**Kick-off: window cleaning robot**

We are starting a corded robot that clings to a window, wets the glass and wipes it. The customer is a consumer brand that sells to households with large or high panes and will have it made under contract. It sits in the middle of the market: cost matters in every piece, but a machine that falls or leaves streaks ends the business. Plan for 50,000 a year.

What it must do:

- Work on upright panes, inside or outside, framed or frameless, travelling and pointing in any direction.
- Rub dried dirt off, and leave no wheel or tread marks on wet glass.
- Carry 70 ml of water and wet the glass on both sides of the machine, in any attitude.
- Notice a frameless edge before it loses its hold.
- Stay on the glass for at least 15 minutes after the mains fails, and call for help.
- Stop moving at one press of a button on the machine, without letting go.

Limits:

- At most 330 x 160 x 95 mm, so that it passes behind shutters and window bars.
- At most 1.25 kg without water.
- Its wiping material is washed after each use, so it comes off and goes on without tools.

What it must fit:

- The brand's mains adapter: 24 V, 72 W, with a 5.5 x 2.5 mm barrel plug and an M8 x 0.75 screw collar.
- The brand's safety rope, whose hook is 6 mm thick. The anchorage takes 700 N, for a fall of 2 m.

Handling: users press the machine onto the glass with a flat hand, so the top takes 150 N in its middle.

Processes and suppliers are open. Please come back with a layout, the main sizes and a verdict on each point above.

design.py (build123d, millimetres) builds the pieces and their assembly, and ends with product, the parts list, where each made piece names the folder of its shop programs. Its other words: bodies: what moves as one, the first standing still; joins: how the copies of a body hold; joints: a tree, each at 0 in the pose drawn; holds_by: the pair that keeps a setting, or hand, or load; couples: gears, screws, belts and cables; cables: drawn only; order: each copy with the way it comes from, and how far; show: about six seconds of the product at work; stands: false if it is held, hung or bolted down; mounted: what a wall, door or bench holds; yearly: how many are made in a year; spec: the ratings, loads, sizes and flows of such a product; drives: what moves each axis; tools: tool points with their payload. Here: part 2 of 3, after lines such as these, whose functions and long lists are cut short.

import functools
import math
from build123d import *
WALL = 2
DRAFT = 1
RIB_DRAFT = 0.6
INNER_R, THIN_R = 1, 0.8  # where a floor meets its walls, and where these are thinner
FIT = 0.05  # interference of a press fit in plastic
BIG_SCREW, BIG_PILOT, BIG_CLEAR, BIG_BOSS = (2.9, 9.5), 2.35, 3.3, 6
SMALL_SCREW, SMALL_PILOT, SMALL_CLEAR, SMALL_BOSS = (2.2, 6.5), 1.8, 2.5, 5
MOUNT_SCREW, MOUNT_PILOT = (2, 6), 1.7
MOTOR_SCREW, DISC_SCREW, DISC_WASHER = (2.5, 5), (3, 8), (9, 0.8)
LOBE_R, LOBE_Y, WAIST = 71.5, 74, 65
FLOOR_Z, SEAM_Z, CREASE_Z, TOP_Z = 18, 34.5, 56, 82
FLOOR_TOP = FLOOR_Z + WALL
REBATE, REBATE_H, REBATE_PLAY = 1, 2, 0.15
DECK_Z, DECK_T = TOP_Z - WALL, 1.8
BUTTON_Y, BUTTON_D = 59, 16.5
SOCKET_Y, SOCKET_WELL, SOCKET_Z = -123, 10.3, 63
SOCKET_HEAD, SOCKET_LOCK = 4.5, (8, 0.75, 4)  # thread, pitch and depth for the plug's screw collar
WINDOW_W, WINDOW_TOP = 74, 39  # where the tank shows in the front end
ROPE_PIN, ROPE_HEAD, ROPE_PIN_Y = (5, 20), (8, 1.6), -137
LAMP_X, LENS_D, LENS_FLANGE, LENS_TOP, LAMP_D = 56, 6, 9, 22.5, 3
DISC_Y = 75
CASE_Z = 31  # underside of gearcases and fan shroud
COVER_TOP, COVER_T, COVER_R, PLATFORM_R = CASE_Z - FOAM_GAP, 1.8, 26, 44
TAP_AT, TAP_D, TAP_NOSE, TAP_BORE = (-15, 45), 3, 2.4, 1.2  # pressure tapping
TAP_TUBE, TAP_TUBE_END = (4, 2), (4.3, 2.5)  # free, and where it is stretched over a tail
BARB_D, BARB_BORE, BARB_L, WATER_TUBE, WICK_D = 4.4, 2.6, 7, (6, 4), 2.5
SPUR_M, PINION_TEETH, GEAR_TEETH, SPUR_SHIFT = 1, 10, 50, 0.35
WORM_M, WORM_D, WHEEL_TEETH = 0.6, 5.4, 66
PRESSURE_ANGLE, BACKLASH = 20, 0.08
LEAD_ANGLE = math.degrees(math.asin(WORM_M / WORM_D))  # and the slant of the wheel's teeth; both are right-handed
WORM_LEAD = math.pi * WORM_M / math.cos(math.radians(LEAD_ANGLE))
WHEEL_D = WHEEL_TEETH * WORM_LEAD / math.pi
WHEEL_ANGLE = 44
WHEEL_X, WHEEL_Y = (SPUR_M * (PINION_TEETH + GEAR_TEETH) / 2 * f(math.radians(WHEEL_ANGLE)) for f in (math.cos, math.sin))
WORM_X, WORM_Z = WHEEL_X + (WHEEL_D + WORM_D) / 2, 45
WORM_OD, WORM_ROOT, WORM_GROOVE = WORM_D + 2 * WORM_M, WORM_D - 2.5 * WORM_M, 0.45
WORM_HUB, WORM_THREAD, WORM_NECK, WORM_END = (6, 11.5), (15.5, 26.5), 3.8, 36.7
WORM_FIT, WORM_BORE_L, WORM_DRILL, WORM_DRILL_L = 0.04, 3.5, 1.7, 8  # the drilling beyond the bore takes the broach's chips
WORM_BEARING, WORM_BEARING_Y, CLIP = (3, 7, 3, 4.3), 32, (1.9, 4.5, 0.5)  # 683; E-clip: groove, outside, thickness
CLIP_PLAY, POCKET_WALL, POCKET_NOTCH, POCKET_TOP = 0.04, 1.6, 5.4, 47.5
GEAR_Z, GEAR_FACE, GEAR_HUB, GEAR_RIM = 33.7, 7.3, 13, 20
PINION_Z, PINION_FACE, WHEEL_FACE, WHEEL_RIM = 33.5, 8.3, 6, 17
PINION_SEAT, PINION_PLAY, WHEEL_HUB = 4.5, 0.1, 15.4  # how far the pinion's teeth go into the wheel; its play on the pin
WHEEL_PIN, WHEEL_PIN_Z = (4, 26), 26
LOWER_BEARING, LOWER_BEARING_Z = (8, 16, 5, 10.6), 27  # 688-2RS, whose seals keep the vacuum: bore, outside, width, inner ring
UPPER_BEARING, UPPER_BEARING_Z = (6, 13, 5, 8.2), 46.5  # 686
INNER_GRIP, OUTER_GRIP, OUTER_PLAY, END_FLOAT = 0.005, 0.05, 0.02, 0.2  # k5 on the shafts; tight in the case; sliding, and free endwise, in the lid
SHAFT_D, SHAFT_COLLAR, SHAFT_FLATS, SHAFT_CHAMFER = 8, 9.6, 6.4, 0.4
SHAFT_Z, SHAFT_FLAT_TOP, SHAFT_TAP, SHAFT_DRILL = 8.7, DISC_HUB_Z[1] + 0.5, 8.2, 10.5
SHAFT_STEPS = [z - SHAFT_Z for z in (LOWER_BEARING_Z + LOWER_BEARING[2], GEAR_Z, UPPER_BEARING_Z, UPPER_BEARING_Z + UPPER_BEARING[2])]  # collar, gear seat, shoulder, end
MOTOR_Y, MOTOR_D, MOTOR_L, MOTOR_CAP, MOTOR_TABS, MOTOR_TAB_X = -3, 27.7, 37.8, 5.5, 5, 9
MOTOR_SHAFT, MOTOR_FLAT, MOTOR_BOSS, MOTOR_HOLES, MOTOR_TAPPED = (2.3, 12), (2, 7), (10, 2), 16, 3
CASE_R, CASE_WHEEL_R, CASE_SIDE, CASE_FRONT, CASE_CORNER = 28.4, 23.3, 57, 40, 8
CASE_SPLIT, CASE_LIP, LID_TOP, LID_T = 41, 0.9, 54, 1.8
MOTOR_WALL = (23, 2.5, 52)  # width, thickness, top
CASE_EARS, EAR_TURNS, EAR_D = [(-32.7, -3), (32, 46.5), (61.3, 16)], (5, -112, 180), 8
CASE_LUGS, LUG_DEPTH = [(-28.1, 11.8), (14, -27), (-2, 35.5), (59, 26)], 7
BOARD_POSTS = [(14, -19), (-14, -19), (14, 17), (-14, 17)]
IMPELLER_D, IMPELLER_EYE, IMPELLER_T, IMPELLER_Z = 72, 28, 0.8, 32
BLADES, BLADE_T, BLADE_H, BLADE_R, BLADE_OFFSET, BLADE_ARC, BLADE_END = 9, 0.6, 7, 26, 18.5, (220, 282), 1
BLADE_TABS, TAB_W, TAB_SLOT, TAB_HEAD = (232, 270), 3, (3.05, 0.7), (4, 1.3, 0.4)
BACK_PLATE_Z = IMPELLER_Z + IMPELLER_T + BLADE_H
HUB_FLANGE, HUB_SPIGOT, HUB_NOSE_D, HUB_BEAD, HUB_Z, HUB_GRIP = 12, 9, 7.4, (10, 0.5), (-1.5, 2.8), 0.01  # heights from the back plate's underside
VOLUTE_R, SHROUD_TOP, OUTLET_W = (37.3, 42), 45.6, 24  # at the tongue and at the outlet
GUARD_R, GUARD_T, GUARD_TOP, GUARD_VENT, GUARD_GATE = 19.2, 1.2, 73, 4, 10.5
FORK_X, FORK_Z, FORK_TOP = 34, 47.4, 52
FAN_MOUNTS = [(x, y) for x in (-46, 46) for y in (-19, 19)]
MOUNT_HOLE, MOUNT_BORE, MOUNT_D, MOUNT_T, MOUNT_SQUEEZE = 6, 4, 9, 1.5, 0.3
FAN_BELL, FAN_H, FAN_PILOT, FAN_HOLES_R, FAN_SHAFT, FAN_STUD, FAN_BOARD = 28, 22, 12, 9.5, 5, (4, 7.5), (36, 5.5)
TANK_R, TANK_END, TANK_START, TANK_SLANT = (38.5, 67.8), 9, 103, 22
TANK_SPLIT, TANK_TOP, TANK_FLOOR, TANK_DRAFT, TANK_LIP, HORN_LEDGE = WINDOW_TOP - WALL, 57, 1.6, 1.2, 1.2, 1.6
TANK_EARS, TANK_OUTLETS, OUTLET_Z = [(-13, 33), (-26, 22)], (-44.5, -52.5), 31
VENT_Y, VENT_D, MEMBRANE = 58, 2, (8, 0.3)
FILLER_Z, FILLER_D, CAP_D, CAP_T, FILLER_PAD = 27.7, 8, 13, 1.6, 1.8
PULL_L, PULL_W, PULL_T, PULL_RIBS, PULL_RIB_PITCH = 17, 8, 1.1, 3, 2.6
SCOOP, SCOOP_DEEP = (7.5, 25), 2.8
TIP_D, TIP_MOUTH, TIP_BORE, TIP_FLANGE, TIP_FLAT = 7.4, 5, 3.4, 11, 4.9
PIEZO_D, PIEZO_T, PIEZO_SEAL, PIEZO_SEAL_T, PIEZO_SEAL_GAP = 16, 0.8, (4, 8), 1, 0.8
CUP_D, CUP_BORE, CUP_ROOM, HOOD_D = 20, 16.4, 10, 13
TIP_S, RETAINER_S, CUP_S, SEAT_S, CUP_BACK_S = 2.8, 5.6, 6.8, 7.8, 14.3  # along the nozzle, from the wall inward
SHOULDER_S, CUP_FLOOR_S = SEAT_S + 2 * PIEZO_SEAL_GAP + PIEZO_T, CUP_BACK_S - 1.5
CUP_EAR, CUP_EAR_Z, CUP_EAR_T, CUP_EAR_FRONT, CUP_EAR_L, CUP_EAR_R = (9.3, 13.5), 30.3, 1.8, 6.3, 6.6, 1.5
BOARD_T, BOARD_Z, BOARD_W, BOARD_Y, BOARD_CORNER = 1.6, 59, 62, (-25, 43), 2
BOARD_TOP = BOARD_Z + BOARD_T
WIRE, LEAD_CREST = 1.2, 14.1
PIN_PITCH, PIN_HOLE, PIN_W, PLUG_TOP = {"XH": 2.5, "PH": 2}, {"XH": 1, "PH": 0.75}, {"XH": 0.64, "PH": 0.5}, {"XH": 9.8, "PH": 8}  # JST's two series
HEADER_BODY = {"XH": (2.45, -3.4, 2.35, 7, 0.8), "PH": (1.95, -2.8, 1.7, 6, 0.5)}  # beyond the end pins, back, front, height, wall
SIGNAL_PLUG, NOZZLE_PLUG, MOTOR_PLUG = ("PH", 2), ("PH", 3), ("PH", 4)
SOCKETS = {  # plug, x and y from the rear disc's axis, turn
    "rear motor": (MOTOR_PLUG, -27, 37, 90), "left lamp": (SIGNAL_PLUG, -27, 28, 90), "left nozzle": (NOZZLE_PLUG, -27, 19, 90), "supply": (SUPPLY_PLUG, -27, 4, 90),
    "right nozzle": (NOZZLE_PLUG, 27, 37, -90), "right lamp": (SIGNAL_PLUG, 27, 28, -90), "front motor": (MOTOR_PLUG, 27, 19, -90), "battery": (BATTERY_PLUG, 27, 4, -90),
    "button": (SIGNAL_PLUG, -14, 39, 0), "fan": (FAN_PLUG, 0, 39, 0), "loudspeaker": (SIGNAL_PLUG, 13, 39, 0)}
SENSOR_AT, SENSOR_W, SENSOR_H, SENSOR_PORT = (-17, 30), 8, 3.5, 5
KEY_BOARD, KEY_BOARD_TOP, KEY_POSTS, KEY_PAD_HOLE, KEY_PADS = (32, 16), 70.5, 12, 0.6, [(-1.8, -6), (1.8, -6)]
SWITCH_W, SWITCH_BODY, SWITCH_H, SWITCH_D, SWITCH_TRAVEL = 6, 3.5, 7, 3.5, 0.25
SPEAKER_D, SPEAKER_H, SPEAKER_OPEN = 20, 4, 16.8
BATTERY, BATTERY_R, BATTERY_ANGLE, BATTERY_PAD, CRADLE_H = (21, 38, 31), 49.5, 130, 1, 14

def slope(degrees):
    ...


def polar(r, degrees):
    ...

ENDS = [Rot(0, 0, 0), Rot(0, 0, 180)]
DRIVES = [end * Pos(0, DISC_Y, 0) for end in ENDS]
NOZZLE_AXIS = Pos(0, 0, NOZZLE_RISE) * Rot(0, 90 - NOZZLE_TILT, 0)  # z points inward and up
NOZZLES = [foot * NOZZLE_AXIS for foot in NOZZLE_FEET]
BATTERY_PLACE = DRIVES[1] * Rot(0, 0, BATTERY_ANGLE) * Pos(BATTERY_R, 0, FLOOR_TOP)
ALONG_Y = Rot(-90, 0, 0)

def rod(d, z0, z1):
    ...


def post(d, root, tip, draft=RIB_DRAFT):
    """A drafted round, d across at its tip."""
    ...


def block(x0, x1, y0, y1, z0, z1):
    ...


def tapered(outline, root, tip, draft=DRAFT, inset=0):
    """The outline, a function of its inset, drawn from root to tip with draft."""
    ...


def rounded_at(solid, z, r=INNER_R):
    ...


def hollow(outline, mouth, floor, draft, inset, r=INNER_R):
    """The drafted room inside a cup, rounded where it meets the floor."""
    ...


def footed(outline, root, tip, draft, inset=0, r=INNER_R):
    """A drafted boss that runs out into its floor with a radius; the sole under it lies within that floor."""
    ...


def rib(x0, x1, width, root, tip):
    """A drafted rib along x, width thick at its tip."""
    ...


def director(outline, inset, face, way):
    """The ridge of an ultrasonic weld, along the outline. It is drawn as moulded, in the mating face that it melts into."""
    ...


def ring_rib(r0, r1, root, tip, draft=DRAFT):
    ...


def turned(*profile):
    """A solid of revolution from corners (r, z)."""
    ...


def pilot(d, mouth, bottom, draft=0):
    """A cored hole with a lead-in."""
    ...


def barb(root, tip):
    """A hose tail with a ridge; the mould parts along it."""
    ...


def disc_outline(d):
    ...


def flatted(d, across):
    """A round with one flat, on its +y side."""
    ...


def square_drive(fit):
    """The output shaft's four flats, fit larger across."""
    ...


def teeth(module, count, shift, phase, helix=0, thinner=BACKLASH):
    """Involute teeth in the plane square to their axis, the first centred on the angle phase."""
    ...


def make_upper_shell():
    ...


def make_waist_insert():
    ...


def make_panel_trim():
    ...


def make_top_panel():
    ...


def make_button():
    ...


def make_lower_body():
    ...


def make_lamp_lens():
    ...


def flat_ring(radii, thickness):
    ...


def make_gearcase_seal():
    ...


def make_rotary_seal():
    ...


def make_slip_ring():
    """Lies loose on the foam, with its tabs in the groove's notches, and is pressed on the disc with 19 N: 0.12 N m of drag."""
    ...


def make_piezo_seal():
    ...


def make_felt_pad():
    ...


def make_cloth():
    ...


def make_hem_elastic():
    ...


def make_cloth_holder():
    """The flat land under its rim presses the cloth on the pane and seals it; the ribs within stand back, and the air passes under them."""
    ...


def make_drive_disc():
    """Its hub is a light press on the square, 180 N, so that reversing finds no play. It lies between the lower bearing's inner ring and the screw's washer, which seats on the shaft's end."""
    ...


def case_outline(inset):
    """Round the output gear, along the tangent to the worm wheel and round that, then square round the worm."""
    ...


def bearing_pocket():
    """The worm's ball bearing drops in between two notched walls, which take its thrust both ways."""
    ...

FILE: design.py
def make_gearcase():
    floor = CASE_Z + WALL
    width, thick, top = MOTOR_WALL
    seat = LOWER_BEARING[1]
    with BuildPart() as case:
        add(tapered(case_outline, CASE_SPLIT, CASE_Z))
        add(tapered(case_outline, CASE_SPLIT, CASE_SPLIT + CASE_LIP, 0, REBATE + 0.1))
        with BuildSketch(Plane.XY.offset(CASE_SPLIT)):  # each ear meets the wall with its whole width
            with Locations(*[Pos(x, y) * Rot(0, 0, turn) for (x, y), turn in zip(CASE_EARS, EAR_TURNS)]):
                SlotCenterPoint((EAR_D / 2, 0), (0, 0), EAR_D + 1)
                Circle(BIG_CLEAR / 2, mode=Mode.SUBTRACT)
        extrude(amount=-WALL)
        with Locations(*CASE_LUGS):
            add(post(SMALL_BOSS + 0.4, CASE_SPLIT, CASE_SPLIT - LUG_DEPTH))
            add(pilot(SMALL_PILOT, CASE_SPLIT, CASE_SPLIT - LUG_DEPTH + 1.2), mode=Mode.SUBTRACT)
        add([hollow(case_outline, CASE_SPLIT, floor, DRAFT, WALL), tapered(case_outline, CASE_SPLIT, CASE_SPLIT + CASE_LIP, 0, WALL)], mode=Mode.SUBTRACT)
        add(footed(disc_outline(seat + 2 * WALL + 0.2), CASE_Z, LOWER_BEARING_Z - WALL, DRAFT, r=THIN_R))
        add([pilot(seat - OUTER_GRIP, floor, LOWER_BEARING_Z), rod(seat - 3, LOWER_BEARING_Z - WALL, floor)], mode=Mode.SUBTRACT)
        with Locations((WHEEL_X, WHEEL_Y)):
            add([footed(disc_outline(WHEEL_PIN[0] + 3.4), CASE_Z, WHEEL_PIN_Z - 1.5, DRAFT), rod(WHEEL_PIN[0] + 3.2, floor, PINION_Z - 0.2)])
            add(pilot(WHEEL_PIN[0] - 0.04, PINION_Z - 0.2, WHEEL_PIN_Z), mode=Mode.SUBTRACT)
        for z, narrower, thinner in ((CASE_Z, 0, -0.15), (top, 0.5, 0.1)):  # motor wall, square on the motor's side
            with BuildSketch(Plane((WORM_X, MOTOR_Y, z))):
                Rectangle(width - narrower, thick - thinner, align=(Align.CENTER, Align.MIN))
        loft(ruled=True)
        add(motor_holes(), mode=Mode.SUBTRACT)
        add(bearing_pocket())
    return case.part


def motor_holes():
    holes = [(0, MOTOR_BOSS[0] + 0.1), (-MOTOR_HOLES / 2, MOTOR_SCREW[0] + 0.3), (MOTOR_HOLES / 2, MOTOR_SCREW[0] + 0.3)]
    return [Pos(WORM_X + x, MOTOR_Y, WORM_Z) * ALONG_Y * rod(d, -1, MOTOR_WALL[1] + 0.5) for x, d in holes]


def lid_notch():
    return block(WORM_X - MOTOR_WALL[0] / 2 - 0.2, 2 * CASE_SIDE, -CASE_SIDE, MOTOR_Y + MOTOR_WALL[1] + 0.3, CASE_SPLIT - 1, LID_TOP - LID_T)


def make_gearcase_lid():
    roof = LID_TOP - LID_T
    seat, seat_top = UPPER_BEARING[1], UPPER_BEARING_Z + UPPER_BEARING[2] + END_FLOAT
    with BuildPart() as lid:
        add(tapered(case_outline, CASE_SPLIT, LID_TOP))
        with Locations(*CASE_LUGS):
            add(rod(SMALL_BOSS + 0.6, CASE_SPLIT, CASE_SPLIT + WALL))
            add([rod(SMALL_CLEAR, CASE_SPLIT, CASE_SPLIT + WALL), post(SMALL_BOSS - 0.4, LID_TOP, CASE_SPLIT + WALL)], mode=Mode.SUBTRACT)
        add([hollow(case_outline, CASE_SPLIT, roof, DRAFT, WALL), tapered(case_outline, CASE_SPLIT, CASE_SPLIT + CASE_LIP + 0.2, 0, REBATE), lid_notch()], mode=Mode.SUBTRACT)
        add(post(seat + 2 * WALL, roof, UPPER_BEARING_Z))
        add([pilot(seat + OUTER_PLAY, UPPER_BEARING_Z, seat_top), rod(seat - 2, seat_top, roof)], mode=Mode.SUBTRACT)
        with Locations((WORM_X, WORM_BEARING_Y + WORM_BEARING[2] / 2)):  # holds the worm's bearing down in its pocket
            add(rib(-2.5, 2.5, 1.8, roof, WORM_Z + WORM_BEARING[1] / 2))
        with Locations((WHEEL_X, WHEEL_Y)):
            wheel_top = PINION_Z + PINION_FACE + WHEEL_FACE + 0.2
            add(post(WHEEL_PIN[0] + 3.2, roof, wheel_top))
            add(pilot(WHEEL_PIN[0] + 0.05, wheel_top, roof), mode=Mode.SUBTRACT)
        with Locations(*BOARD_POSTS):  # the rear lid carries the main board
            add(post(SMALL_BOSS, LID_TOP, BOARD_Z))
            add(pilot(SMALL_PILOT, BOARD_Z, LID_TOP - 0.6), mode=Mode.SUBTRACT)
    return lid.part


def make_output_gear():
    web, hub_top = (GEAR_FACE - WALL) / 2, UPPER_BEARING_Z - GEAR_Z - 0.5
    with BuildPart() as gear:
        extrude(teeth(SPUR_M, GEAR_TEETH, -SPUR_SHIFT, WHEEL_ANGLE + 180 / GEAR_TEETH), GEAR_FACE)
        add([ring_rib(GEAR_HUB / 2, GEAR_RIM, face, floor, 2) for face, floor in ((0, web), (GEAR_FACE, web + WALL))], mode=Mode.SUBTRACT)
        add(post(GEAR_HUB - 0.6, GEAR_FACE, hub_top))
        with PolarLocations(0, 6):
            add(block(GEAR_HUB / 2 - 1, GEAR_RIM + 1, -0.6, 0.6, 0.5, GEAR_FACE - 0.5))
        extrude(square_drive(-FIT), hub_top, mode=Mode.SUBTRACT)
        add(post(SHAFT_D - 0.6, 0, 0.5, 45), mode=Mode.SUBTRACT)
    return gear.part


def pinion_teeth(thinner=BACKLASH):
    return teeth(SPUR_M, PINION_TEETH, SPUR_SHIFT, WHEEL_ANGLE + 180, thinner=thinner)


def make_pinion():
    """Sintered bronze, since its ten teeth carry up to 60 MPa at the rated torque. The oil in its pores feeds the bore, which runs on the steel pin."""
    with BuildPart() as pinion:
        extrude(pinion_teeth(), PINION_FACE + PINION_SEAT)
        add(rod(WHEEL_PIN[0] + PINION_PLAY, 0, PINION_FACE + PINION_SEAT), mode=Mode.SUBTRACT)
        chamfer(pinion.edges().filter_by(GeomType.CIRCLE).filter_by(lambda edge: edge.is_closed), 0.3)
    return pinion.part


def make_worm_wheel(toothed=True):
    """Pressed onto the pinion's teeth, which key it, down to the floor of its socket; the lid's boss keeps it there."""
    twist = lambda z: math.degrees((z - WORM_Z + PINION_Z + PINION_FACE) * slope(LEAD_ANGLE) / (WHEEL_D / 2))
    with BuildPart() as wheel:
        if toothed:
            ends = [teeth(WORM_M, WHEEL_TEETH, 0, 180 / WHEEL_TEETH + twist(z), LEAD_ANGLE).face().outer_wire().moved(Pos(0, 0, z)) for z in (0, WHEEL_FACE)]
            add(Solid.make_loft(ends, ruled=True))
        else:
            add(post(WHEEL_D + 2 * WORM_M - 0.06, 0, WHEEL_FACE))
        recess = ring_rib(WHEEL_HUB / 2, WHEEL_RIM, WHEEL_FACE, WALL)
        add(rounded_at(recess, WALL), mode=Mode.SUBTRACT)
        extrude(pinion_teeth(BACKLASH + FIT), PINION_SEAT, mode=Mode.SUBTRACT)
        add(tapered(lambda inset: pinion_teeth(BACKLASH + FIT + 2 * inset), 0.6, 0, -30), mode=Mode.SUBTRACT)  # lead-in
        add(rod(WHEEL_PIN[0] + 0.6, 0, WHEEL_FACE), mode=Mode.SUBTRACT)
    return wheel.part


WORM_GROOVE_Z = WHEEL_Y % WORM_LEAD  # a groove crosses +x here, so that the thread meets the wheel's gap on -x


def make_worm():
    """Its far end is fast in a ball bearing, between shoulder and clip. The hub slides on the motor's flatted shaft, which so takes no thrust."""
    (start, end), (nose, hub) = WORM_THREAD, WORM_HUB
    flank = (WORM_OD / 2 + 0.2 - WORM_ROOT / 2) * slope(PRESSURE_ANGLE)
    r, neck, journal, clip = WORM_OD / 2, WORM_NECK / 2, (WORM_BEARING[0] + INNER_GRIP) / 2, WORM_BEARING_Y + WORM_BEARING[2]
    with BuildPart() as turn:
        with BuildSketch(Plane.XZ):
            Polygon((WORM_ROOT / 2, -WORM_GROOVE / 2), (r + 0.2, -WORM_GROOVE / 2 - flank), (r + 0.2, WORM_GROOVE / 2 + flank), (WORM_ROOT / 2, WORM_GROOVE / 2), align=None)
        sweep(path=Edge.make_helix(WORM_LEAD, WORM_LEAD, WORM_D / 2), is_frenet=True)
    with BuildPart() as worm:
        add(turned((0, nose), (neck, nose), (neck, start), (r, start), (r, end), (neck, end), (neck, WORM_BEARING_Y), (journal, WORM_BEARING_Y), (journal, WORM_END - 0.3), (journal - 0.3, WORM_END), (0, WORM_END)))
        for k in range(int(start / WORM_LEAD) - 2, int(end / WORM_LEAD) + 1):
            with Locations((0, 0, WORM_GROOVE_Z + k * WORM_LEAD)):
                add(turn.part, mode=Mode.SUBTRACT)
        add(turned((0, nose), (r - 0.3, nose), (r, nose + 0.3), (r, hub), (0, hub)))
        add(ring_rib(CLIP[0] / 2, r, clip, clip + CLIP[2] + CLIP_PLAY, 0), mode=Mode.SUBTRACT)
        add([tapered(lambda inset: flatted(MOTOR_SHAFT[0] + WORM_FIT, MOTOR_FLAT[0] + WORM_FIT), nose, nose + WORM_BORE_L, 0),
             post(WORM_DRILL, nose, nose + 0.6, 45), rod(WORM_DRILL, nose, nose + WORM_DRILL_L)], mode=Mode.SUBTRACT)
    return worm.part


def make_output_shaft():
    c, r, seat, journal = SHAFT_CHAMFER, SHAFT_D / 2, (SHAFT_D + INNER_GRIP) / 2, (UPPER_BEARING[0] + INNER_GRIP) / 2
    collar, gear, shoulder, top = SHAFT_STEPS
    with BuildPart() as shaft:
        add(turned((0, 0), (seat - c, 0), (seat, c), (seat, collar), (SHAFT_COLLAR / 2, collar), (SHAFT_COLLAR / 2, gear), (r, gear), (r, shoulder), (journal, shoulder), (journal, top - c), (journal - c, top), (0, top)))
        with PolarLocations(0, 4):  # squares for the drive disc and for the gear
            add([block(-r, r, SHAFT_FLATS / 2, r + 1, z0, z1) for z0, z1 in ((0, SHAFT_FLAT_TOP - SHAFT_Z), (gear, shoulder))], mode=Mode.SUBTRACT)
        add([rod(DISC_SCREW[0], 0, SHAFT_TAP), rod(DISC_SCREW[0] - 0.5, 0, SHAFT_DRILL)], mode=Mode.SUBTRACT)
    return shaft.part


# Fan

def volute(out, top, edge):
    """Two half rounds, each widening clockwise from one outlet's tongue to the other outlet; they turn the air's swirl into pressure."""
    r, shift = sum(VOLUTE_R) / 2 + out, (VOLUTE_R[1] - VOLUTE_R[0]) / 2
    with BuildPart() as half:
        add(Pos(shift, 0) * post(2 * r - 0.3, CASE_Z, top))
        fillet(half.edges().group_by(Axis.Z)[-1], edge)
        split(bisect_by=Plane.ZX)
    return half.part.fuse(ENDS[1] * half.part)


def make_fan_shroud():
    with BuildPart() as guard:  # keeps the leads off the motor's spinning bell
        add(ring_rib(GUARD_R, GUARD_R + GUARD_T, SHROUD_TOP, GUARD_TOP, RIB_DRAFT))
        for k in range(6):  # vents; the first lets in the fan's own lead
            add(Rot(0, 0, 60 * k - 90) * rib(GUARD_R - 3, GUARD_R + 4, GUARD_VENT if k else GUARD_GATE, GUARD_TOP, SHROUD_TOP + 3), mode=Mode.SUBTRACT)
    with BuildPart() as shroud:
        add(volute(WALL - 0.1, SHROUD_TOP, 1.5))
        with BuildSketch(Plane.XY.offset(CASE_Z)):
            Circle(PLATFORM_R)
            for x, y in FAN_MOUNTS:
                SlotCenterPoint((0.9 * x, 0.9 * y), (x, y), MOUNT_D + 1.5)
            with Locations(*FAN_MOUNTS):
                Circle(MOUNT_HOLE / 2, mode=Mode.SUBTRACT)
        extrude(amount=MOUNT_T)
        add(guard.part)
        with Locations((-FORK_X, 0), (FORK_X, 0)):  # forks for the long leads
            add(rib(-3, 3, 1.5, SHROUD_TOP, FORK_TOP))
            add(Rot(0, 0, 90) * rib(-2, 2, WIRE, FORK_TOP, FORK_Z), mode=Mode.SUBTRACT)
        add([shroud_room(), *(end * shroud_outlet() for end in ENDS)], mode=Mode.SUBTRACT)
        with Locations((0, 0, SHROUD_TOP)):
            Hole(FAN_PILOT / 2 + 0.1)
            with PolarLocations(FAN_HOLES_R, 3, 90):
                Hole(MOTOR_SCREW[0] / 2 + 0.15)
    return shroud.part


def shroud_room():
    return volute(0, SHROUD_TOP - WALL, 0.3)


def shroud_outlet(reach=PLATFORM_R + 1):
    """Opens toward a waist insert, over a sill that bears on the seal."""
    return block(VOLUTE_R[0] - 5, reach, -OUTLET_W / 2, OUTLET_W / 2, CASE_Z + MOUNT_T, SHROUD_TOP - WALL - 0.3)


def blade_slots():
    """Middle and direction of each slot that takes a blade's tab."""
    return [Rot(0, 0, k * 360 / BLADES) * Pos(BLADE_OFFSET, 0) * Rot(0, 0, a) * Pos(BLADE_R, 0) * Rot(0, 0, 90) for k in range(BLADES) for a in BLADE_TABS]


def impeller_plate(eye):
    with BuildPart() as plate:
        with BuildSketch():
            Circle(IMPELLER_D / 2)
            add(eye, mode=Mode.SUBTRACT)
            with Locations(*blade_slots()):
                Rectangle(*TAB_SLOT, mode=Mode.SUBTRACT)
        extrude(amount=IMPELLER_T)
    return plate.part


def make_impeller_front():
    with BuildSketch() as eye:
        Circle(IMPELLER_EYE / 2)
    return impeller_plate(eye.sketch)


def make_impeller_back():
    with BuildSketch() as bore:
        Circle(HUB_SPIGOT / 2)
    return impeller_plate(bore.sketch)


HUB_SHOULDER = HUB_BEAD[1] * (HUB_BEAD[0] ** 2 - HUB_NOSE_D**2) / (HUB_SPIGOT**2 - HUB_NOSE_D**2)  # the length of spigot that makes the bead


def make_impeller_hub(staked=True):
    """Drawn onto the plain seat of the motor's shaft by the nut. Its spigot centres the back plate, and is staked over it."""
    (low, top), (bead, thick), spigot, nose = HUB_Z, HUB_BEAD, HUB_SPIGOT / 2, HUB_NOSE_D / 2
    stake = [(bead / 2, 0), (bead / 2, -thick), (nose, -thick)] if staked else [(spigot, -HUB_SHOULDER), (nose, -HUB_SHOULDER)]
    with BuildPart() as hub:
        add(turned((0, top), (HUB_FLANGE / 2, top), (HUB_FLANGE / 2, IMPELLER_T), (spigot, IMPELLER_T), (spigot, 0), *stake, (nose, low), (0, low)))
        add(pilot(FAN_SHAFT - HUB_GRIP, top, low), mode=Mode.SUBTRACT)
    return hub.part


def blade_strip(start, end, thickness, z0, z1):
    section = Face(Wire.make_polygon([(BLADE_R + s * thickness / 2, 0, z) for s, z in ((-1, z0), (1, z0), (1, z1), (-1, z1))]))
    return Solid.revolve(section.rotate(Axis.Z, start), end - start, Axis.Z)


TAB_RISE = TAB_HEAD[0] * TAB_HEAD[1] * TAB_HEAD[2] / (TAB_W * BLADE_T)  # the length of tab that makes a head


def make_impeller_blade(staked=True):
    half = lambda width: math.degrees(width / 2 / BLADE_R)
    reach = IMPELLER_T + (0 if staked else TAB_RISE)
    with BuildPart() as blade:
        add(blade_strip(*BLADE_ARC, BLADE_T, 0, BLADE_H))
        for a, end in zip(BLADE_ARC, ((-BLADE_END, 0), (0, BLADE_END))):  # the ends stay straight
            add(Rot(0, 0, a) * block(BLADE_R - BLADE_T / 2, BLADE_R + BLADE_T / 2, *end, 0, BLADE_H))
        for a in BLADE_TABS:
            add(blade_strip(a - half(TAB_W), a + half(TAB_W), BLADE_T, -reach, BLADE_H + reach))
            if staked:
                add([blade_strip(a - half(TAB_HEAD[0]), a + half(TAB_HEAD[0]), TAB_HEAD[1], z, z + TAB_HEAD[2]) for z in (-reach - TAB_HEAD[2], BLADE_H + reach)])
    return blade.part


# Water

def tank_outline(inset, window=True):
    """A crescent round the front drive; its window stands out into the housing's notch."""
    inner, outer, face, half, end = TANK_R[0] + inset, TANK_R[1] - inset, LOBE_R - inset, WINDOW_W / 2 - 0.2 - inset, TANK_END + inset
    shift = LOBE_Y - DISC_Y
    on = lambda r, x: (x, shift + math.sqrt(r * r - x * x))
    start, way = Vector(polar(TANK_R[0], TANK_START)) + Vector(polar(inset, TANK_SLANT + 90)), Vector(polar(1, TANK_SLANT))  # the slanting end

    def leaves(r, centre):
        along = (centre - start).dot(way)
        return start + way * (along + math.sqrt(r * r - (centre - start).length ** 2 + along**2))

    corner = leaves(inner, Vector(0, 0))
    left_in, left_out = (-math.sqrt(inner**2 - end**2), end), (-math.sqrt(outer**2 - (end - shift) ** 2), end)
    with BuildSketch() as outline:
        with BuildLine():
            ThreePointArc(left_in, polar(inner, 135), corner)
            if window:
                Polyline(corner, start + way * ((half - start.X) / way.X), on(face, half))
                ThreePointArc(on(face, half), on(face, 0), on(face, -half))
                Line(on(face, -half), on(outer, -half))
                RadiusArc(on(outer, -half), left_out, -outer)
            else:
                tip = Line(corner, leaves(outer, Vector(0, shift))) @ 1
                ThreePointArc(tip, on(outer, 0), left_out)
            Line(left_out, left_in)
        make_face()
        fillet(outline.vertices().filter_by(lambda v: v.Y < corner.Y + 0.01), max(3 - inset, 1.2))
    return outline.sketch


FILLER_Y = LOBE_Y + LOBE_R - DISC_Y - (TANK_SPLIT - FILLER_Z) * slope(TANK_DRAFT) - CAP_T  # the seat of the cap
FACE_R = FILLER_Y + CAP_T + DISC_Y - LOBE_Y  # of the tank's window, at the cap


def filler_hole(reach=5):
    """The cap's seat, and the scoop that lets a fingertip under its tab."""
    with BuildPart() as scoop:
        with BuildSketch(Plane.XZ.offset(-FILLER_Y - reach)):
            with Locations((SCOOP[1] / 2, FILLER_Z)):
                RectangleRounded(SCOOP[1], PULL_W + 2, 3)
        extrude(amount=reach + 10)
        add([Pos(0, LOBE_Y - DISC_Y) * rod(2 * (FACE_R - SCOOP_DEEP), 0, TOP_Z), block(0, SCOOP[0], 0, FILLER_Y, 0, TOP_Z)], mode=Mode.SUBTRACT)
    seat = Pos(0, FILLER_Y, FILLER_Z) * ALONG_Y * turned((0, -3), (FILLER_D / 2, -3), (FILLER_D / 2, 0), (CAP_D / 2 + 0.3, 0), (CAP_D / 2 + 0.3, reach), (0, reach))
    return seat.fuse(scoop.part)


def scoop_pad():
    with BuildPart() as pad:
        with Locations((0, LOBE_Y - DISC_Y)):
            add(ring_rib(FACE_R - SCOOP_DEEP - 1.2, FACE_R - 1, FLOOR_TOP + 1, FILLER_Z + PULL_W / 2 + 2.4, RIB_DRAFT))
        with Locations((0, FACE_R)):
            add(rib(SCOOP[0] - 1.5, SCOOP[1] + 1.5, 30, FLOOR_TOP + 1, TANK_SPLIT), mode=Mode.INTERSECT)
    return pad.part


def make_tank():
    with BuildPart() as tank:
        add(tapered(tank_outline, TANK_SPLIT, FLOOR_TOP, TANK_DRAFT))
        with Locations((0, TANK_END + 0.5)):  # over the outlets the wall's draft is reversed
            add(rib(min(TANK_OUTLETS) - BARB_D, max(TANK_OUTLETS) + BARB_D, 1, OUTLET_Z, TANK_SPLIT))
        with Locations(*TANK_EARS):
            add(rod(EAR_D + 2.4, TANK_SPLIT - WALL, TANK_SPLIT))
            add(rod(BIG_CLEAR, TANK_SPLIT - WALL, TANK_SPLIT), mode=Mode.SUBTRACT)
        add([hollow(tank_outline, TANK_SPLIT, FLOOR_TOP + TANK_FLOOR, TANK_DRAFT, WALL), tapered(tank_outline, TANK_SPLIT, TANK_SPLIT - TANK_LIP - 0.1, 0, REBATE)], mode=Mode.SUBTRACT)
        with Locations((0, FILLER_Y - 1)):  # backs the cap's recess
            add(rib(-CAP_D / 2 - 1, CAP_D / 2 + 1, FILLER_PAD + 0.4, FLOOR_TOP + 1, TANK_SPLIT - TANK_LIP - 0.3))
        add(scoop_pad())
        add(filler_hole(), mode=Mode.SUBTRACT)
        with Locations(*[Pos(x, TANK_END, OUTLET_Z) * ALONG_Y for x in TANK_OUTLETS]):  # lowest when the robot climbs
            add(barb(1, -BARB_L))
            add(rod(BARB_BORE, -BARB_L, WALL + 1), mode=Mode.SUBTRACT)
    return tank.part


def make_tank_lid():
    """With the tank it holds 70 ml."""
    plain, eaves = lambda inset: tank_outline(inset, window=False), TANK_TOP - 1.2
    with BuildPart() as lid:
        add(tapered(tank_outline, TANK_SPLIT, TANK_SPLIT - TANK_LIP, 0, REBATE + 0.05))  # enters the tank for the weld
        add(tapered(tank_outline, TANK_SPLIT, TANK_SPLIT - TANK_LIP, 0, WALL), mode=Mode.SUBTRACT)
        add(director(tank_outline, REBATE / 2, TANK_SPLIT, -1))
        add(tapered(tank_outline, TANK_SPLIT, WINDOW_TOP))
        add(footed(plain, WINDOW_TOP, eaves, RIB_DRAFT, HORN_LEDGE, THIN_R))  # the horn bears on the ledge, over the seam
        add(tapered(plain, eaves, TANK_TOP, 45, HORN_LEDGE + (eaves - WINDOW_TOP) * slope(RIB_DRAFT)))
        add(hollow(plain, TANK_SPLIT, TANK_TOP - TANK_FLOOR, RIB_DRAFT, HORN_LEDGE + TANK_FLOOR), mode=Mode.SUBTRACT)
        with Locations((0, VENT_Y)):  # lets air in, under a membrane, as the water is used
            add(rod(VENT_D, TANK_TOP - TANK_FLOOR, TANK_TOP), mode=Mode.SUBTRACT)
    return lid.part


def make_filler_cap():
    """A bung, with a ribbed pull tab that follows the tank's face."""
    r, axis = FILLER_D / 2, Pos(0, 0, CAP_T - FACE_R) * ALONG_Y
    with BuildPart() as tab:
        with Locations(axis):
            add(ring_rib(FACE_R - PULL_T, FACE_R, -PULL_W, PULL_W, 0))
        with BuildSketch(Plane.XY.offset(-CAP_D)):
            with Locations((PULL_L / 2, 0)):
                RectangleRounded(PULL_L, PULL_W, 2)
        extrude(amount=2 * CAP_D, mode=Mode.INTERSECT)
    with BuildPart() as ribs:
        with Locations(*[axis * Pos(0, 0, (k - (PULL_RIBS - 1) / 2) * PULL_RIB_PITCH) for k in range(PULL_RIBS)]):
            add(ring_rib(FACE_R - 0.5, FACE_R + 0.4, -0.5, 0.5, 0))
        add(block(CAP_D / 2, PULL_L - 1.2, -PULL_W, PULL_W, -CAP_D, CAP_D), mode=Mode.INTERSECT)
    with BuildPart() as cap:  # its plug and bead
        add(turned((0, CAP_T), (CAP_D / 2 - 0.5, CAP_T), (CAP_D / 2, CAP_T - 0.5), (CAP_D / 2, 0), (r + 0.2, 0), (r + 0.2, -2.4), (r + 0.45, -2.7), (r + 0.45, -3.1), (r - 0.4, -4.4), (r - 1.3, -4.4), (r - 1.4, 0), (0, 0)))
        add([tab.part, ribs.part])
    return cap.part

def make_nozzle_cup():
    back = SHOULDER_S + 1.5
    with BuildPart() as ears:  # level in the robot, with open slots for the screws
        with BuildSketch(Plane.XY.offset(CUP_EAR_Z)):
            with Locations((CUP_EAR_FRONT + CUP_EAR_L / 2, 0)):
                RectangleRounded(CUP_EAR_L, 2 * CUP_EAR[1] + 7.5, CUP_EAR_R)
            with Locations(*[(CUP_EAR[0] + 3, y) for y in (-CUP_EAR[1], CUP_EAR[1])]):
                SlotCenterToCenter(6, SMALL_CLEAR - 0.1, mode=Mode.SUBTRACT)
            Rectangle(4 * CUP_D, CUP_D - 2, mode=Mode.SUBTRACT)
        extrude(amount=CUP_EAR_T)
    with BuildPart() as cup:
        add(turned((0, CUP_S), (CUP_D / 2, CUP_S), (CUP_D / 2 - 0.1, back), (CUP_ROOM / 2 + 1.6, back), (CUP_ROOM / 2 + 1.5, CUP_BACK_S), (0, CUP_BACK_S)))
        add(barb(CUP_BACK_S, CUP_BACK_S + BARB_L))
        add(NOZZLE_AXIS.inverse() * ears.part)
        add([rod(CUP_D + 20, 0, CUP_S), post(CUP_BORE, CUP_S, SHOULDER_S), rod(CUP_ROOM, SHOULDER_S, CUP_FLOOR_S), rod(BARB_BORE, SHOULDER_S, CUP_BACK_S + BARB_L)], mode=Mode.SUBTRACT)
        add(block(-CUP_D, 0, -2, 2, CUP_S, SHOULDER_S - 0.5), mode=Mode.SUBTRACT)  # way out for the piezo's tags
    return cup.part


def make_nozzle_retainer():
    with BuildPart() as ridges:  # three lengths of ridge weld it to the cup
        with PolarLocations(0, 3):
            add(block(0, CUP_D, -3, 3, CUP_S, SEAT_S))
        add(director(disc_outline(CUP_D), (CUP_D - CUP_BORE) / 4, CUP_S, 1), mode=Mode.INTERSECT)
    with BuildPart() as retainer:
        add([rod(CUP_D, RETAINER_S, CUP_S), rod(CUP_BORE - 0.1, CUP_S, SEAT_S), ridges.part])
        add(ring_rib(HOOD_D / 2 - 1, HOOD_D / 2, RETAINER_S, -3, RIB_DRAFT))  # the dark hood behind the housing's hole
        split(bisect_by=Plane((NOZZLE_AXIS.inverse() * Plane.YZ.offset(0.6).location)), keep=Keep.TOP)
        add([rod(TIP_D + 0.1, RETAINER_S, SEAT_S), rod(TIP_FLANGE + 0.2, CUP_S, SEAT_S)], mode=Mode.SUBTRACT)
    return retainer.part


def make_nozzle_tip():
    with BuildPart() as tip:
        add(turned((TIP_MOUTH / 2, TIP_S), (TIP_D / 2 - 0.1, TIP_S), (TIP_D / 2, CUP_S), (TIP_FLANGE / 2, CUP_S), (TIP_FLANGE / 2, SEAT_S), (TIP_BORE / 2, SEAT_S)))
        fillet(tip.edges().group_by(Axis.Z)[0], 0.3)
        add(block(TIP_FLAT, TIP_FLANGE, -TIP_FLANGE, TIP_FLANGE, CUP_S, SEAT_S), mode=Mode.SUBTRACT)  # sinks the gate
    return tip.part


# Boards

def socket_place(name):
    _, x, y, turn = SOCKETS[name]
    return Pos(x, y - DISC_Y, BOARD_TOP) * Rot(0, 0, turn)


def sockets_for(plug):
    return [name for name in SOCKETS if SOCKETS[name][0] == plug]


def ways_x(series, ways):
    return [(k - (ways - 1) / 2) * PIN_PITCH[series] for k in range(ways)]


BOARD_HOLES = [(-x, -y) for x, y in BOARD_POSTS]


def make_main_board():
    with BuildPart() as board:
        with BuildSketch():
            with Locations((0, sum(BOARD_Y) / 2)):
                RectangleRounded(BOARD_W, BOARD_Y[1] - BOARD_Y[0], BOARD_CORNER)
            with Locations(*BOARD_HOLES):
                Circle(SMALL_CLEAR / 2, mode=Mode.SUBTRACT)
            for (series, ways), x, y, turn in SOCKETS.values():
                with Locations(*[Pos(x, y) * Rot(0, 0, turn) * Pos(way, 0) for way in ways_x(series, ways)]):
                    Circle(PIN_HOLE[series] / 2, mode=Mode.SUBTRACT)
        extrude(amount=BOARD_T)
    return board.part


def make_button_board():
    with BuildPart() as board:
        with BuildSketch():
            RectangleRounded(*KEY_BOARD, BOARD_CORNER)
            with Locations((-KEY_POSTS, 0), (KEY_POSTS, 0)):
                Circle(SMALL_CLEAR / 2, mode=Mode.SUBTRACT)
            with Locations(*KEY_PADS):
                Circle(KEY_PAD_HOLE / 2, mode=Mode.SUBTRACT)
        extrude(amount=BOARD_T)
    return board.part


# Bought parts

def pan_screw(d, length, head, height, point):
    with BuildPart() as screw:
        add(turned((0, -length), (point[0] / 2, -length), (d / 2, point[1] - length), (d / 2, 0), (head / 2, 0), (head / 2, height), (0, height)))
        fillet(screw.edges().group_by(Axis.Z)[-1], 0.42 * height)
        with BuildSketch(Plane.XY.offset(height)):  # cross recess
            Rectangle(0.9 * d, 0.22 * d)
            Rectangle(0.22 * d, 0.9 * d)
        extrude(amount=-0.6 * height, mode=Mode.SUBTRACT)
    return screw.part


def make_tapping_screw(d, length):
    return pan_screw(d, length, 1.9 * d, 0.83 * d, (0.2 * d, 0.8 * d))


def make_flange_screw(d, length):
    with BuildPart() as screw:
        add([make_tapping_screw(d, length), rod(MOUNT_BORE + 2, 0, 0.5)])
    return screw.part


def make_machine_screw(d, length):
    return pan_screw(d, length, *{2.5: (5, 2.1), 3: (5.6, 2.4)}[d], (0.76 * d, 0.12 * d))


def make_nut(d, flats, height):
    with BuildPart() as nut:
        with BuildSketch():
            RegularPolygon(flats / 2, 6, major_radius=False)
        extrude(amount=height)
        add(turned((d / 2, 0), (flats / 2, 0), (0.58 * flats, 0.2 * height), (0.58 * flats, 0.8 * height), (flats / 2, height), (d / 2, height)), mode=Mode.INTERSECT)
    return nut.part


def make_lock_nut(d, flats, height, overall):
    with BuildPart() as nut:
        add([make_nut(d, flats, height), turned((d / 2, height), (0.47 * flats, height), (0.4 * flats, overall), (d / 2, overall))])
    return nut.part


def make_washer_screw(d, length):
    with BuildPart() as screw:
        add([Pos(0, 0, DISC_WASHER[1]) * make_machine_screw(d, length), rod(DISC_WASHER[0], 0, DISC_WASHER[1])])
    return screw.part


def make_e_clip(groove, outside, thickness):
    with BuildPart() as clip:
        add(flat_ring((groove / 2, outside / 2), thickness))
        add(block(0, outside, -0.42 * groove, 0.42 * groove, 0, thickness), mode=Mode.SUBTRACT)
    return clip.part


def make_rope_pin():
    with BuildPart() as pin:
        add([rod(ROPE_PIN[0], 0, ROPE_PIN[1]), rod(ROPE_HEAD[0], ROPE_PIN[1], ROPE_PIN[1] + ROPE_HEAD[1])])
        chamfer(pin.edges().group_by(Axis.Z)[0] + pin.edges().group_by(Axis.Z)[-1], 0.6)
    return pin.part


def make_dowel(d, length):
    with BuildPart() as dowel:
        add(rod(d, 0, length))
        chamfer(dowel.edges().filter_by(GeomType.CIRCLE), d / 10)
    return dowel.part


def make_inner_ring(bore, outside, width, ring):
    return flat_ring((bore / 2, ring / 2), width)


def make_outer_ring(bore, outside, width, ring):
    with BuildPart() as outer:
        add(rod(outside, 0, width))
        add([rod(ring + 0.1, 0, width), rod(outside - 2, 0, 0.3), rod(outside - 2, width - 0.3, width)], mode=Mode.SUBTRACT)
    return outer.part


def make_drive_motor():
    with BuildPart() as motor:
        add(rod(MOTOR_D, MOTOR_CAP - MOTOR_L, 0))
        fillet(motor.edges().group_by(Axis.Z)[-1], 0.9)
        add([rod(MOTOR_D - 1, -MOTOR_L, MOTOR_CAP - MOTOR_L), rod(MOTOR_BOSS[0], -MOTOR_L - MOTOR_TABS / 2, MOTOR_BOSS[1])])
        add(rod(MOTOR_SHAFT[0] + 0.04, -3, MOTOR_BOSS[1]), mode=Mode.SUBTRACT)
        with Locations((-MOTOR_TAB_X, 0, -MOTOR_L), (MOTOR_TAB_X, 0, -MOTOR_L)):  # terminals
            Box(0.4, 2.8, MOTOR_TABS, align=(Align.CENTER, Align.CENTER, Align.MAX))
        with Locations((-MOTOR_HOLES / 2, 0), (MOTOR_HOLES / 2, 0)):
            add(rod(MOTOR_SCREW[0], -MOTOR_TAPPED, 0), mode=Mode.SUBTRACT)
    return motor.part


def make_drive_rotor():
    with BuildPart() as shaft:
        add(rod(MOTOR_SHAFT[0], -2.9, MOTOR_SHAFT[1]))
        chamfer(shaft.edges().group_by(Axis.Z)[-1], 0.2)
        add(block(-2, 2, MOTOR_FLAT[0] - MOTOR_SHAFT[0] / 2, 2, MOTOR_SHAFT[1] - MOTOR_FLAT[1], MOTOR_SHAFT[1]), mode=Mode.SUBTRACT)
    return shaft.part


def make_fan_base():
    with BuildPart() as base:  # flange, pilot and the tube of the two ball bearings
        add([rod(FAN_BELL - 2, 0, FAN_BOARD[1] - 1.2), rod(FAN_PILOT, -WALL, 0), rod(9, 0, FAN_H - 2.5)])
        add(rod(FAN_SHAFT + 0.08, -WALL, FAN_H), mode=Mode.SUBTRACT)
        with PolarLocations(FAN_HOLES_R, 3, 90):
            add(rod(MOTOR_SCREW[0], 0, 3.8), mode=Mode.SUBTRACT)
    return base.part


def make_fan_driver():
    with BuildPart() as driver:
        add(rod(FAN_BOARD[0], FAN_BOARD[1] - 1.2, FAN_BOARD[1]))
        add(rod(9, 0, FAN_H), mode=Mode.SUBTRACT)
        with PolarLocations(FAN_BELL / 2 + 2, 6, 0, 216):  # the bridge's transistors
            add(block(-1.5, 1.5, -2.5, 2.5, FAN_BOARD[1], FAN_BOARD[1] + 1))
    return driver.part


def make_fan_stator():
    with BuildPart() as stator:
        add([rod(FAN_BELL - 6, 9, FAN_H - 5), rod(FAN_BELL - 8, FAN_BOARD[1] + 1.5, FAN_H - 3)])
        add(rod(9, 0, FAN_H), mode=Mode.SUBTRACT)
        with PolarLocations(FAN_BELL / 2 - 4.5, 9):
            Box(6, 0.9, 3 * FAN_H, mode=Mode.SUBTRACT)
    return stator.part


FAN_SEAT, FAN_THREAD = (BACK_PLATE_Z + z - SHROUD_TOP for z in (HUB_Z[1], HUB_Z[0] + 1.2))  # the shaft's collar, and the start of its stud


def make_fan_rotor():
    with BuildPart() as rotor:
        add(rod(FAN_BELL, FAN_BOARD[1] + 2, FAN_H))
        chamfer(rotor.edges().group_by(Axis.Z)[-1], 0.6)
        add(rod(FAN_BELL - 5.5, 0, FAN_H - 2), mode=Mode.SUBTRACT)
        with PolarLocations(FAN_BELL / 2 - 6, 6):
            add(rod(4.5, FAN_H - 3, FAN_H), mode=Mode.SUBTRACT)
        add([rod(FAN_SHAFT, FAN_THREAD, FAN_H), rod(FAN_PILOT - 2, FAN_SEAT, -WALL - 0.1), rod(FAN_STUD[0], FAN_THREAD, FAN_THREAD - FAN_STUD[1])])
    return rotor.part


def make_rubber_mount():
    with BuildPart() as mount:
        add([rod(MOUNT_D, -MOUNT_T, 0), rod(MOUNT_D, MOUNT_T, 2 * MOUNT_T)])
        fillet(mount.edges().filter_by(GeomType.CIRCLE), 0.4 * MOUNT_T)
        add(rod(MOUNT_HOLE, 0, MOUNT_T))
        add(rod(MOUNT_BORE, -MOUNT_T, 2 * MOUNT_T), mode=Mode.SUBTRACT)
    return mount.part


def make_vent_membrane():
    with BuildPart() as membrane:
        add(rod(MEMBRANE[0], 0, MEMBRANE[1]))
    return membrane.part


def make_piezo():
    with BuildPart() as piezo:  # the mesh in its middle is drawn as one hole
        add([rod(PIEZO_D, 0, PIEZO_T), block(-CUP_D / 2 - 1.5, 0, -1.7, 1.7, 0.1, PIEZO_T - 0.1)])
        add(rod(1.5, 0, PIEZO_T), mode=Mode.SUBTRACT)
    return piezo.part


def make_battery():
    with BuildPart() as pack:
        Box(*BATTERY, align=(Align.CENTER, Align.CENTER, Align.MIN))
        fillet(pack.edges(), 1.5)
    return pack.part


def make_supply_socket():
    with BuildPart() as socket:  # takes a 5.5 x 2.5 barrel plug, whose collar screws into its mouth
        add([rod(10, 0, SOCKET_HEAD), rod(8, -8, 0), rod(6.5, -9, -8)])
        add([rod(5.7, -7, SOCKET_HEAD), rod(SOCKET_LOCK[0], SOCKET_HEAD - SOCKET_LOCK[2], SOCKET_HEAD)], mode=Mode.SUBTRACT)
        add(rod(2.4, -7, 0))
        with Locations((0, -2.5), (0, 2.5)):  # solder tags
            add(block(-1, 1, -0.2, 0.2, -13, -9))
    return socket.part


def make_loudspeaker():
    r = SPEAKER_D / 2
    with BuildPart() as speaker:
        add(turned((0, -1), (3.6, -1.4), (SPEAKER_OPEN / 2, -0.4), (SPEAKER_OPEN / 2, 0), (r, 0), (r, -1), (r - 1.9, -1), (r - 2.3, -2.5), (5, -2.5), (5, -SPEAKER_H), (0, -SPEAKER_H)))
        add(block(-2, 2, -7, -5.3, -3.1, -2.5))  # terminals
    return speaker.part


def make_lamp():
    with BuildPart() as lamp:
        add(rod(LAMP_D, 1, 5.2))
        fillet(lamp.edges().group_by(Axis.Z)[-1], 1.4)
        add(rod(3.8, 0, 1))
        with Locations((-1.25, 0), (1.25, 0)):
            add(block(-0.25, 0.25, -0.25, 0.25, -4, 0))
    return lamp.part


def make_switch():
    with BuildPart() as switch:
        Box(SWITCH_W, SWITCH_W, SWITCH_BODY, align=(Align.CENTER, Align.CENTER, Align.MIN))
        with Locations((0, -2.25), (0, 2.25)):  # terminals
            add(block(-4.5, 4.5, -0.35, 0.35, 0, 0.3))
        add(rod(SWITCH_D + 0.1, SWITCH_BODY - 1.3, SWITCH_BODY), mode=Mode.SUBTRACT)
    return switch.part


def make_switch_plunger():
    with BuildPart() as plunger:
        add(rod(SWITCH_D, SWITCH_BODY - 0.8, SWITCH_H))
        chamfer(plunger.edges().group_by(Axis.Z)[-1], 0.15)
    return plunger.part


def make_pressure_sensor():
    with BuildPart() as sensor:
        Box(SENSOR_W - 1, SENSOR_W - 1, SENSOR_H, align=(Align.CENTER, Align.CENTER, Align.MIN))
        with GridLocations(0, 2.54, 1, 3):  # leads
            add(block(-SENSOR_W / 2 - 1, SENSOR_W / 2 + 1, -0.3, 0.3, 0, 0.3))
        add(rod(TAP_D, SENSOR_H, SENSOR_H + SENSOR_PORT))
        chamfer(sensor.edges().group_by(Axis.Z)[-1], 0.4)
        add(rod(1, SENSOR_H - 1, SENSOR_H + SENSOR_PORT), mode=Mode.SUBTRACT)
    return sensor.part


def make_socket(series, ways):
    (end, back, front, height, wall), half, pin = HEADER_BODY[series], ways_x(series, ways)[-1], PIN_W[series] / 2
    with BuildPart() as socket:  # JST header
        add(block(-half - end, half + end, back, front, 0, height))
        add([block(wall - half - end, half + end - wall, back + wall, front - wall, 2, height), block(-half - 0.7, half + 0.7, 1, 3, 3, height)], mode=Mode.SUBTRACT)  # the slot keys the plug
        with Locations(*[(x, 0) for x in ways_x(series, ways)]):
            add(block(-pin, pin, -pin, pin, -3.4, height - 1))
    return socket.part


def make_plug(series, ways):
    (end, back, front, height, wall), half, contact, top = HEADER_BODY[series], ways_x(series, ways)[-1], PIN_W[series] / 2 - 0.02, PLUG_TOP[series]
    inset = wall + 0.02
    with BuildPart() as plug:
        add([block(inset - half - end, half + end - inset, back + inset, front - inset, 2, top), block(-half - 0.6, half + 0.6, 1, front, 3.2, height),
             block(-half - end, half + end, back + inset, front - inset, top - 1, top)])
        with Locations(*[(x, 0) for x in ways_x(series, ways)]):
            add(block(-contact, contact, -contact, contact, 2, height - 0.8), mode=Mode.SUBTRACT)
    return plug.part


def hose(size, corners, bend):
    with BuildPart() as tube:
        with BuildLine() as path:
            FilletPolyline(*corners, radius=bend)
        with BuildSketch(Plane(corners[0], z_dir=Vector(corners[1]) - Vector(corners[0]))):
            Circle(size[0] / 2)
            Circle(size[1] / 2, mode=Mode.SUBTRACT)
        sweep(path=path.wire())
    return tube.part


def at(place, x=0, y=0, z=0):
    return (place * Pos(x, y, z)).position


FEED_BEND = 15  # the water tube's least bend radius
FEED_WAYS = [[(-46, 49, 29), (-47, 31, 32), (-43, 19, 44), (-30, 29, 59), (-29, 51, 55)],  # under the left nozzle and back in a loop
             [(-46, 51, 47), (-18, 33, 50), (18, 24, 50), (28, -8, 50), (29, -44, 48)]]


def feed_way(side, into_tank, into_cup):
    """Corners from an outlet of the tank to its nozzle, with so much beyond the root of each tail."""
    x, y = TANK_OUTLETS[side], DISC_Y + TANK_END
    return [(x, y + into_tank, OUTLET_Z), (x, y - BARB_L - 7, OUTLET_Z), *FEED_WAYS[side], at(NOZZLES[side], z=CUP_BACK_S + BARB_L + 10), at(NOZZLES[side], z=CUP_BACK_S - into_cup)]


def make_left_tube():
    return hose(WATER_TUBE, feed_way(0, -1, -1), FEED_BEND)


def make_right_tube():
    return hose(WATER_TUBE, feed_way(1, -1, -1), FEED_BEND)


def make_pressure_tube():
    """Passes the fan and comes down on the sensor, so that both ends are pushed on from above, in sight."""
    port, bend = (SENSOR_AT[0], SENSOR_AT[1] - DISC_Y), 6
    low, high, rise = LID_TOP + 4, BOARD_TOP + SENSOR_H + SENSOR_PORT + bend, (-21, BOARD_Y[1] - DISC_Y + 3.5)
    start, end = (*TAP_AT, COVER_TOP + 0.5), (*port, BOARD_TOP + SENSOR_H + 0.5)
    with BuildPart() as tube:
        add(hose(TAP_TUBE, [start, (*TAP_AT, low), (-27, 10, low), (*rise, low), (*rise, high), (*port, high), end], bend))
        for mouth, tail in ((start, BARB_L), (end, SENSOR_PORT)):
            with Locations(mouth):
                add(rod(TAP_TUBE_END[0], 0, tail - 0.6))
                add(rod(TAP_TUBE_END[1], 0, tail - 0.6), mode=Mode.SUBTRACT)
    return tube.part


# Wiring

def wire(corners, finish, d=WIRE, bend=3.3 * WIRE):
    """A core or cord along straight runs, joined by bends."""
    corners = [Vector(c) for c in corners]
    runs = [(b - a).normalized() for a, b in zip(corners, corners[1:])]
    stations = [(corners[0], runs[0])]
    for corner, before, after in zip(corners[1:], runs, runs[1:]):
        reach = bend * slope(before.get_angle(after) / 2)
        stations += [(corner - before * reach, before), (corner + after * reach, after)]
    stations.append((corners[-1], runs[-1]))
    return {"d": d, "finish": finish, "through": [["body", [round(v, 2) for v in point], [round(v, 3) for v in way]] for point, way in stations]}


def lead(name, colours, route):
    """The cores of one plug: up out of it, over the board's edge and on by route(core, x, y). A way without a colour stays empty."""
    series, ways = SOCKETS[name][0]
    filled = [(way, colour) for way, colour in zip(ways_x(series, ways), colours) if colour]
    cores = []
    for k, (way, colour) in enumerate(filled):
        start, crest, edge = (at(socket_place(name), way, out, up) for out, up in ((0, PLUG_TOP[series]), (0, LEAD_CREST), (8.3, LEAD_CREST)))
        cores.append(wire([start, crest, edge, *route(k, edge.X, edge.Y)], f"{colour} plastic"))
    return cores


def motor_tag(side, k, above=0):
    return at(DRIVES[side], WORM_X + (2 * k - 1) * MOTOR_TAB_X, MOTOR_Y - MOTOR_L - MOTOR_TABS + 1.3, WORM_Z + 1.4 + above)


def piezo_tags(side, k):
    return [at(NOZZLES[side], -CUP_D / 2 - 1, 2 * k - 9, CUP_BACK_S + 1.5 * k), at(NOZZLES[side], -CUP_D / 2 - 1, 2 * k - 1, SHOULDER_S - PIEZO_SEAL_GAP)]


def lamp_legs(side, k):
    return [(side * LAMP_X, 2.5 * k - 1.25, z) for z in (WORM_Z, LENS_TOP + 5)]


def wick(side):
    """A fibre cord, laid along the whole tank before its lid is welded, and drawn through the tube to the felt behind the mesh.
    It feeds 0.2 ml a minute however the robot hangs, past any air in the tube, and wets itself again after a refill."""
    r = math.hypot(TANK_OUTLETS[side], TANK_END + 6)
    in_tank = [(x, DISC_Y + y, OUTLET_Z) for x, y in (polar(r, angle) for angle in range(105 - 20 * side, 150, 20))]
    return wire([*in_tank, *feed_way(side, 8, CUP_BACK_S - CUP_FLOOR_S)], "white fabric", WICK_D, FEED_BEND)


def harness():
    """The three leads that end in the upper shell have loops, so that it lifts 60 mm for their plugs to be drawn."""
    driver, voice = SHROUD_TOP + FAN_BOARD[1] + WIRE / 2, DECK_Z - DECK_T - 3.1 - WIRE / 2
    fork = lambda side, k: [(side * FORK_X, y, FORK_Z + 0.7 + 1.3 * k) for y in (-8, 8)]
    pair, over, low = ("red", "black"), LID_TOP + 2.6, SHROUD_TOP + 9
    motor, nozzle = (None, *pair, None), ("blue", None, "white")
    jack = lambda k, x: (x, SOCKET_Y + 2.5 - 5 * k, SOCKET_Z - 11.3)
    pack = lambda k, up: at(BATTERY_PLACE, -4, 2.5 - 2.5 * k, BATTERY_PAD + BATTERY[2] + up)
    return [
        *lead("supply", pair, lambda k, x, y: [(x, y, over + 0.6 - 1.5 * k), (-27 - 1.5 * k, -122, over), (-27 - 1.5 * k, -130 - k, 42 - 1.5 * k), (-14 + 1.5 * k, -130 - k, 42 - 1.5 * k), jack(k, -14 + 1.5 * k), jack(k, -1)]),
        *lead("battery", (*pair, "white"), lambda k, x, y: [(x, y, over + 1.5 * (k - 2)), (x + 1.4 * (1 - k), -98, over), pack(k, 4.6), pack(k, 0)]),
        *lead("rear motor", motor, lambda k, x, y: [(x, y, 65), motor_tag(1, 0, 10), motor_tag(1, 0)] if k else [(x, y, 63), (-38, -29, low), motor_tag(1, 1, 7), motor_tag(1, 1)]),
        *lead("front motor", motor, lambda k, x, y: [(x, y, low - 0.5 + 1.4 * (1 - k)), *fork(1, 1 - k), (35 + 3 * k, 20, low), motor_tag(0, k, 7.5), motor_tag(0, k)]),
        *lead("left lamp", pair, lambda k, x, y: [(x, y, over + 3 + k), (-32.5 - 1.4 * k, -39 + k, over + 0.6), (-31 - 1.4 * k, -20, over), *lamp_legs(-1, 1 - k)]),
        *lead("right lamp", pair, lambda k, x, y: [(x, y, over + 1.4 * (2 - k)), (38 - 1.4 * k, -20, over), *lamp_legs(1, k)]),
        *lead("left nozzle", nozzle, lambda k, x, y: [(x, y, over + 2), (-27 - 1.4 * k, y + 8, over), (-26 - 1.4 * k, -26, low - 2), *fork(-1, 1 - k), (-50 - 1.4 * k, 26, 50), *piezo_tags(0, 1 - k)]),
        *lead("right nozzle", nozzle, lambda k, x, y: [(x, y, 62), (45, y + 4, 52), *piezo_tags(1, k)]),
        *lead("fan", (*pair, "yellow", "blue"), lambda k, x, y: [(x, y, driver), (x, -FAN_BELL / 2 - 2.2, driver)]),
        *lead("loudspeaker", pair, lambda k, x, y: [(x + 13, -14, 71), (x + 13, 38 + 2 * k, 71), (1 - 2 * k, 38 + 2 * k, voice), (1 - 2 * k, 6.2, voice)]),
        *lead("button", ("yellow", "black"), lambda k, x, y: [(x - 11, -14, 71), (x - 11, 84, 64.4 - 1.5 * k), *[(KEY_PADS[k][0], *spot) for spot in ((84, 64.4 - 1.5 * k), (BUTTON_Y + KEY_PADS[k][1], 64.4 - 1.5 * k), (BUTTON_Y + KEY_PADS[k][1], KEY_BOARD_TOP - BOARD_T))]])]


if __name__ == "__main__":
    upper_shell, lower_body, waist_insert, top_panel, panel_trim, button = make_upper_shell(), make_lower_body(), make_waist_insert(), make_top_panel(), make_panel_trim(), make_button()
    cloth, cloth_holder, drive_disc, rotary_seal, slip_ring = make_cloth(), make_cloth_holder(), make_drive_disc(), make_rotary_seal(), make_slip_ring()
    gearcase, gearcase_lid, gearcase_seal = make_gearcase(), make_gearcase_lid(), make_gearcase_seal()
    worm, worm_wheel, pinion, output_gear, output_shaft = make_worm(), make_worm_wheel(), make_pinion(), make_output_gear(), make_output_shaft()
    drive_motor, drive_rotor, wheel_pin = make_drive_motor(), make_drive_rotor(), make_dowel(*WHEEL_PIN)
    worm_inner, worm_outer, worm_clip = make_inner_ring(*WORM_BEARING), make_outer_ring(*WORM_BEARING), make_e_clip(*CLIP)
    hem_elastic, felt_pad = make_hem_elastic(), make_felt_pad()
    lower_inner, lower_outer, upper_inner, upper_outer = make_inner_ring(*LOWER_BEARING), make_outer_ring(*LOWER_BEARING), make_inner_ring(*UPPER_BEARING), make_outer_ring(*UPPER_BEARING)
    blade, rubber_mount, flange_screw = make_impeller_blade(), make_rubber_mount(), make_flange_screw(*MOUNT_SCREW)
    nozzle_cup, nozzle_retainer, nozzle_tip, piezo, piezo_seal = make_nozzle_cup(), make_nozzle_retainer(), make_nozzle_tip(), make_piezo(), make_piezo_seal()
    lamp_lens, lamp = make_lamp_lens(), make_lamp()
    signal_header, nozzle_header, motor_header = make_socket(*SIGNAL_PLUG), make_socket(*NOZZLE_PLUG), make_socket(*MOTOR_PLUG)
    signal_plug, nozzle_plug, motor_plug = make_plug(*SIGNAL_PLUG), make_plug(*NOZZLE_PLUG), make_plug(*MOTOR_PLUG)
    big_screw, small_screw = make_tapping_screw(*BIG_SCREW), make_tapping_screw(*SMALL_SCREW)
    motor_screw, disc_screw = make_machine_screw(*MOTOR_SCREW), make_washer_screw(*DISC_SCREW)
    motors = [drive * Pos(WORM_X, MOTOR_Y, WORM_Z) * ALONG_Y for drive in DRIVES]
    worms = [drive * Pos(WORM_X, 0, WORM_Z) * ALONG_Y for drive in DRIVES]
    fan = Pos(0, 0, SHROUD_TOP)

    assembly = Compound(children=[
        Pos(0, 0, 0) * lower_body,  # Lower body-1
        Pos(0, 0, 0) * upper_shell,  # Upper shell-1
        *[end * waist_insert for end in ENDS],  # Waist insert
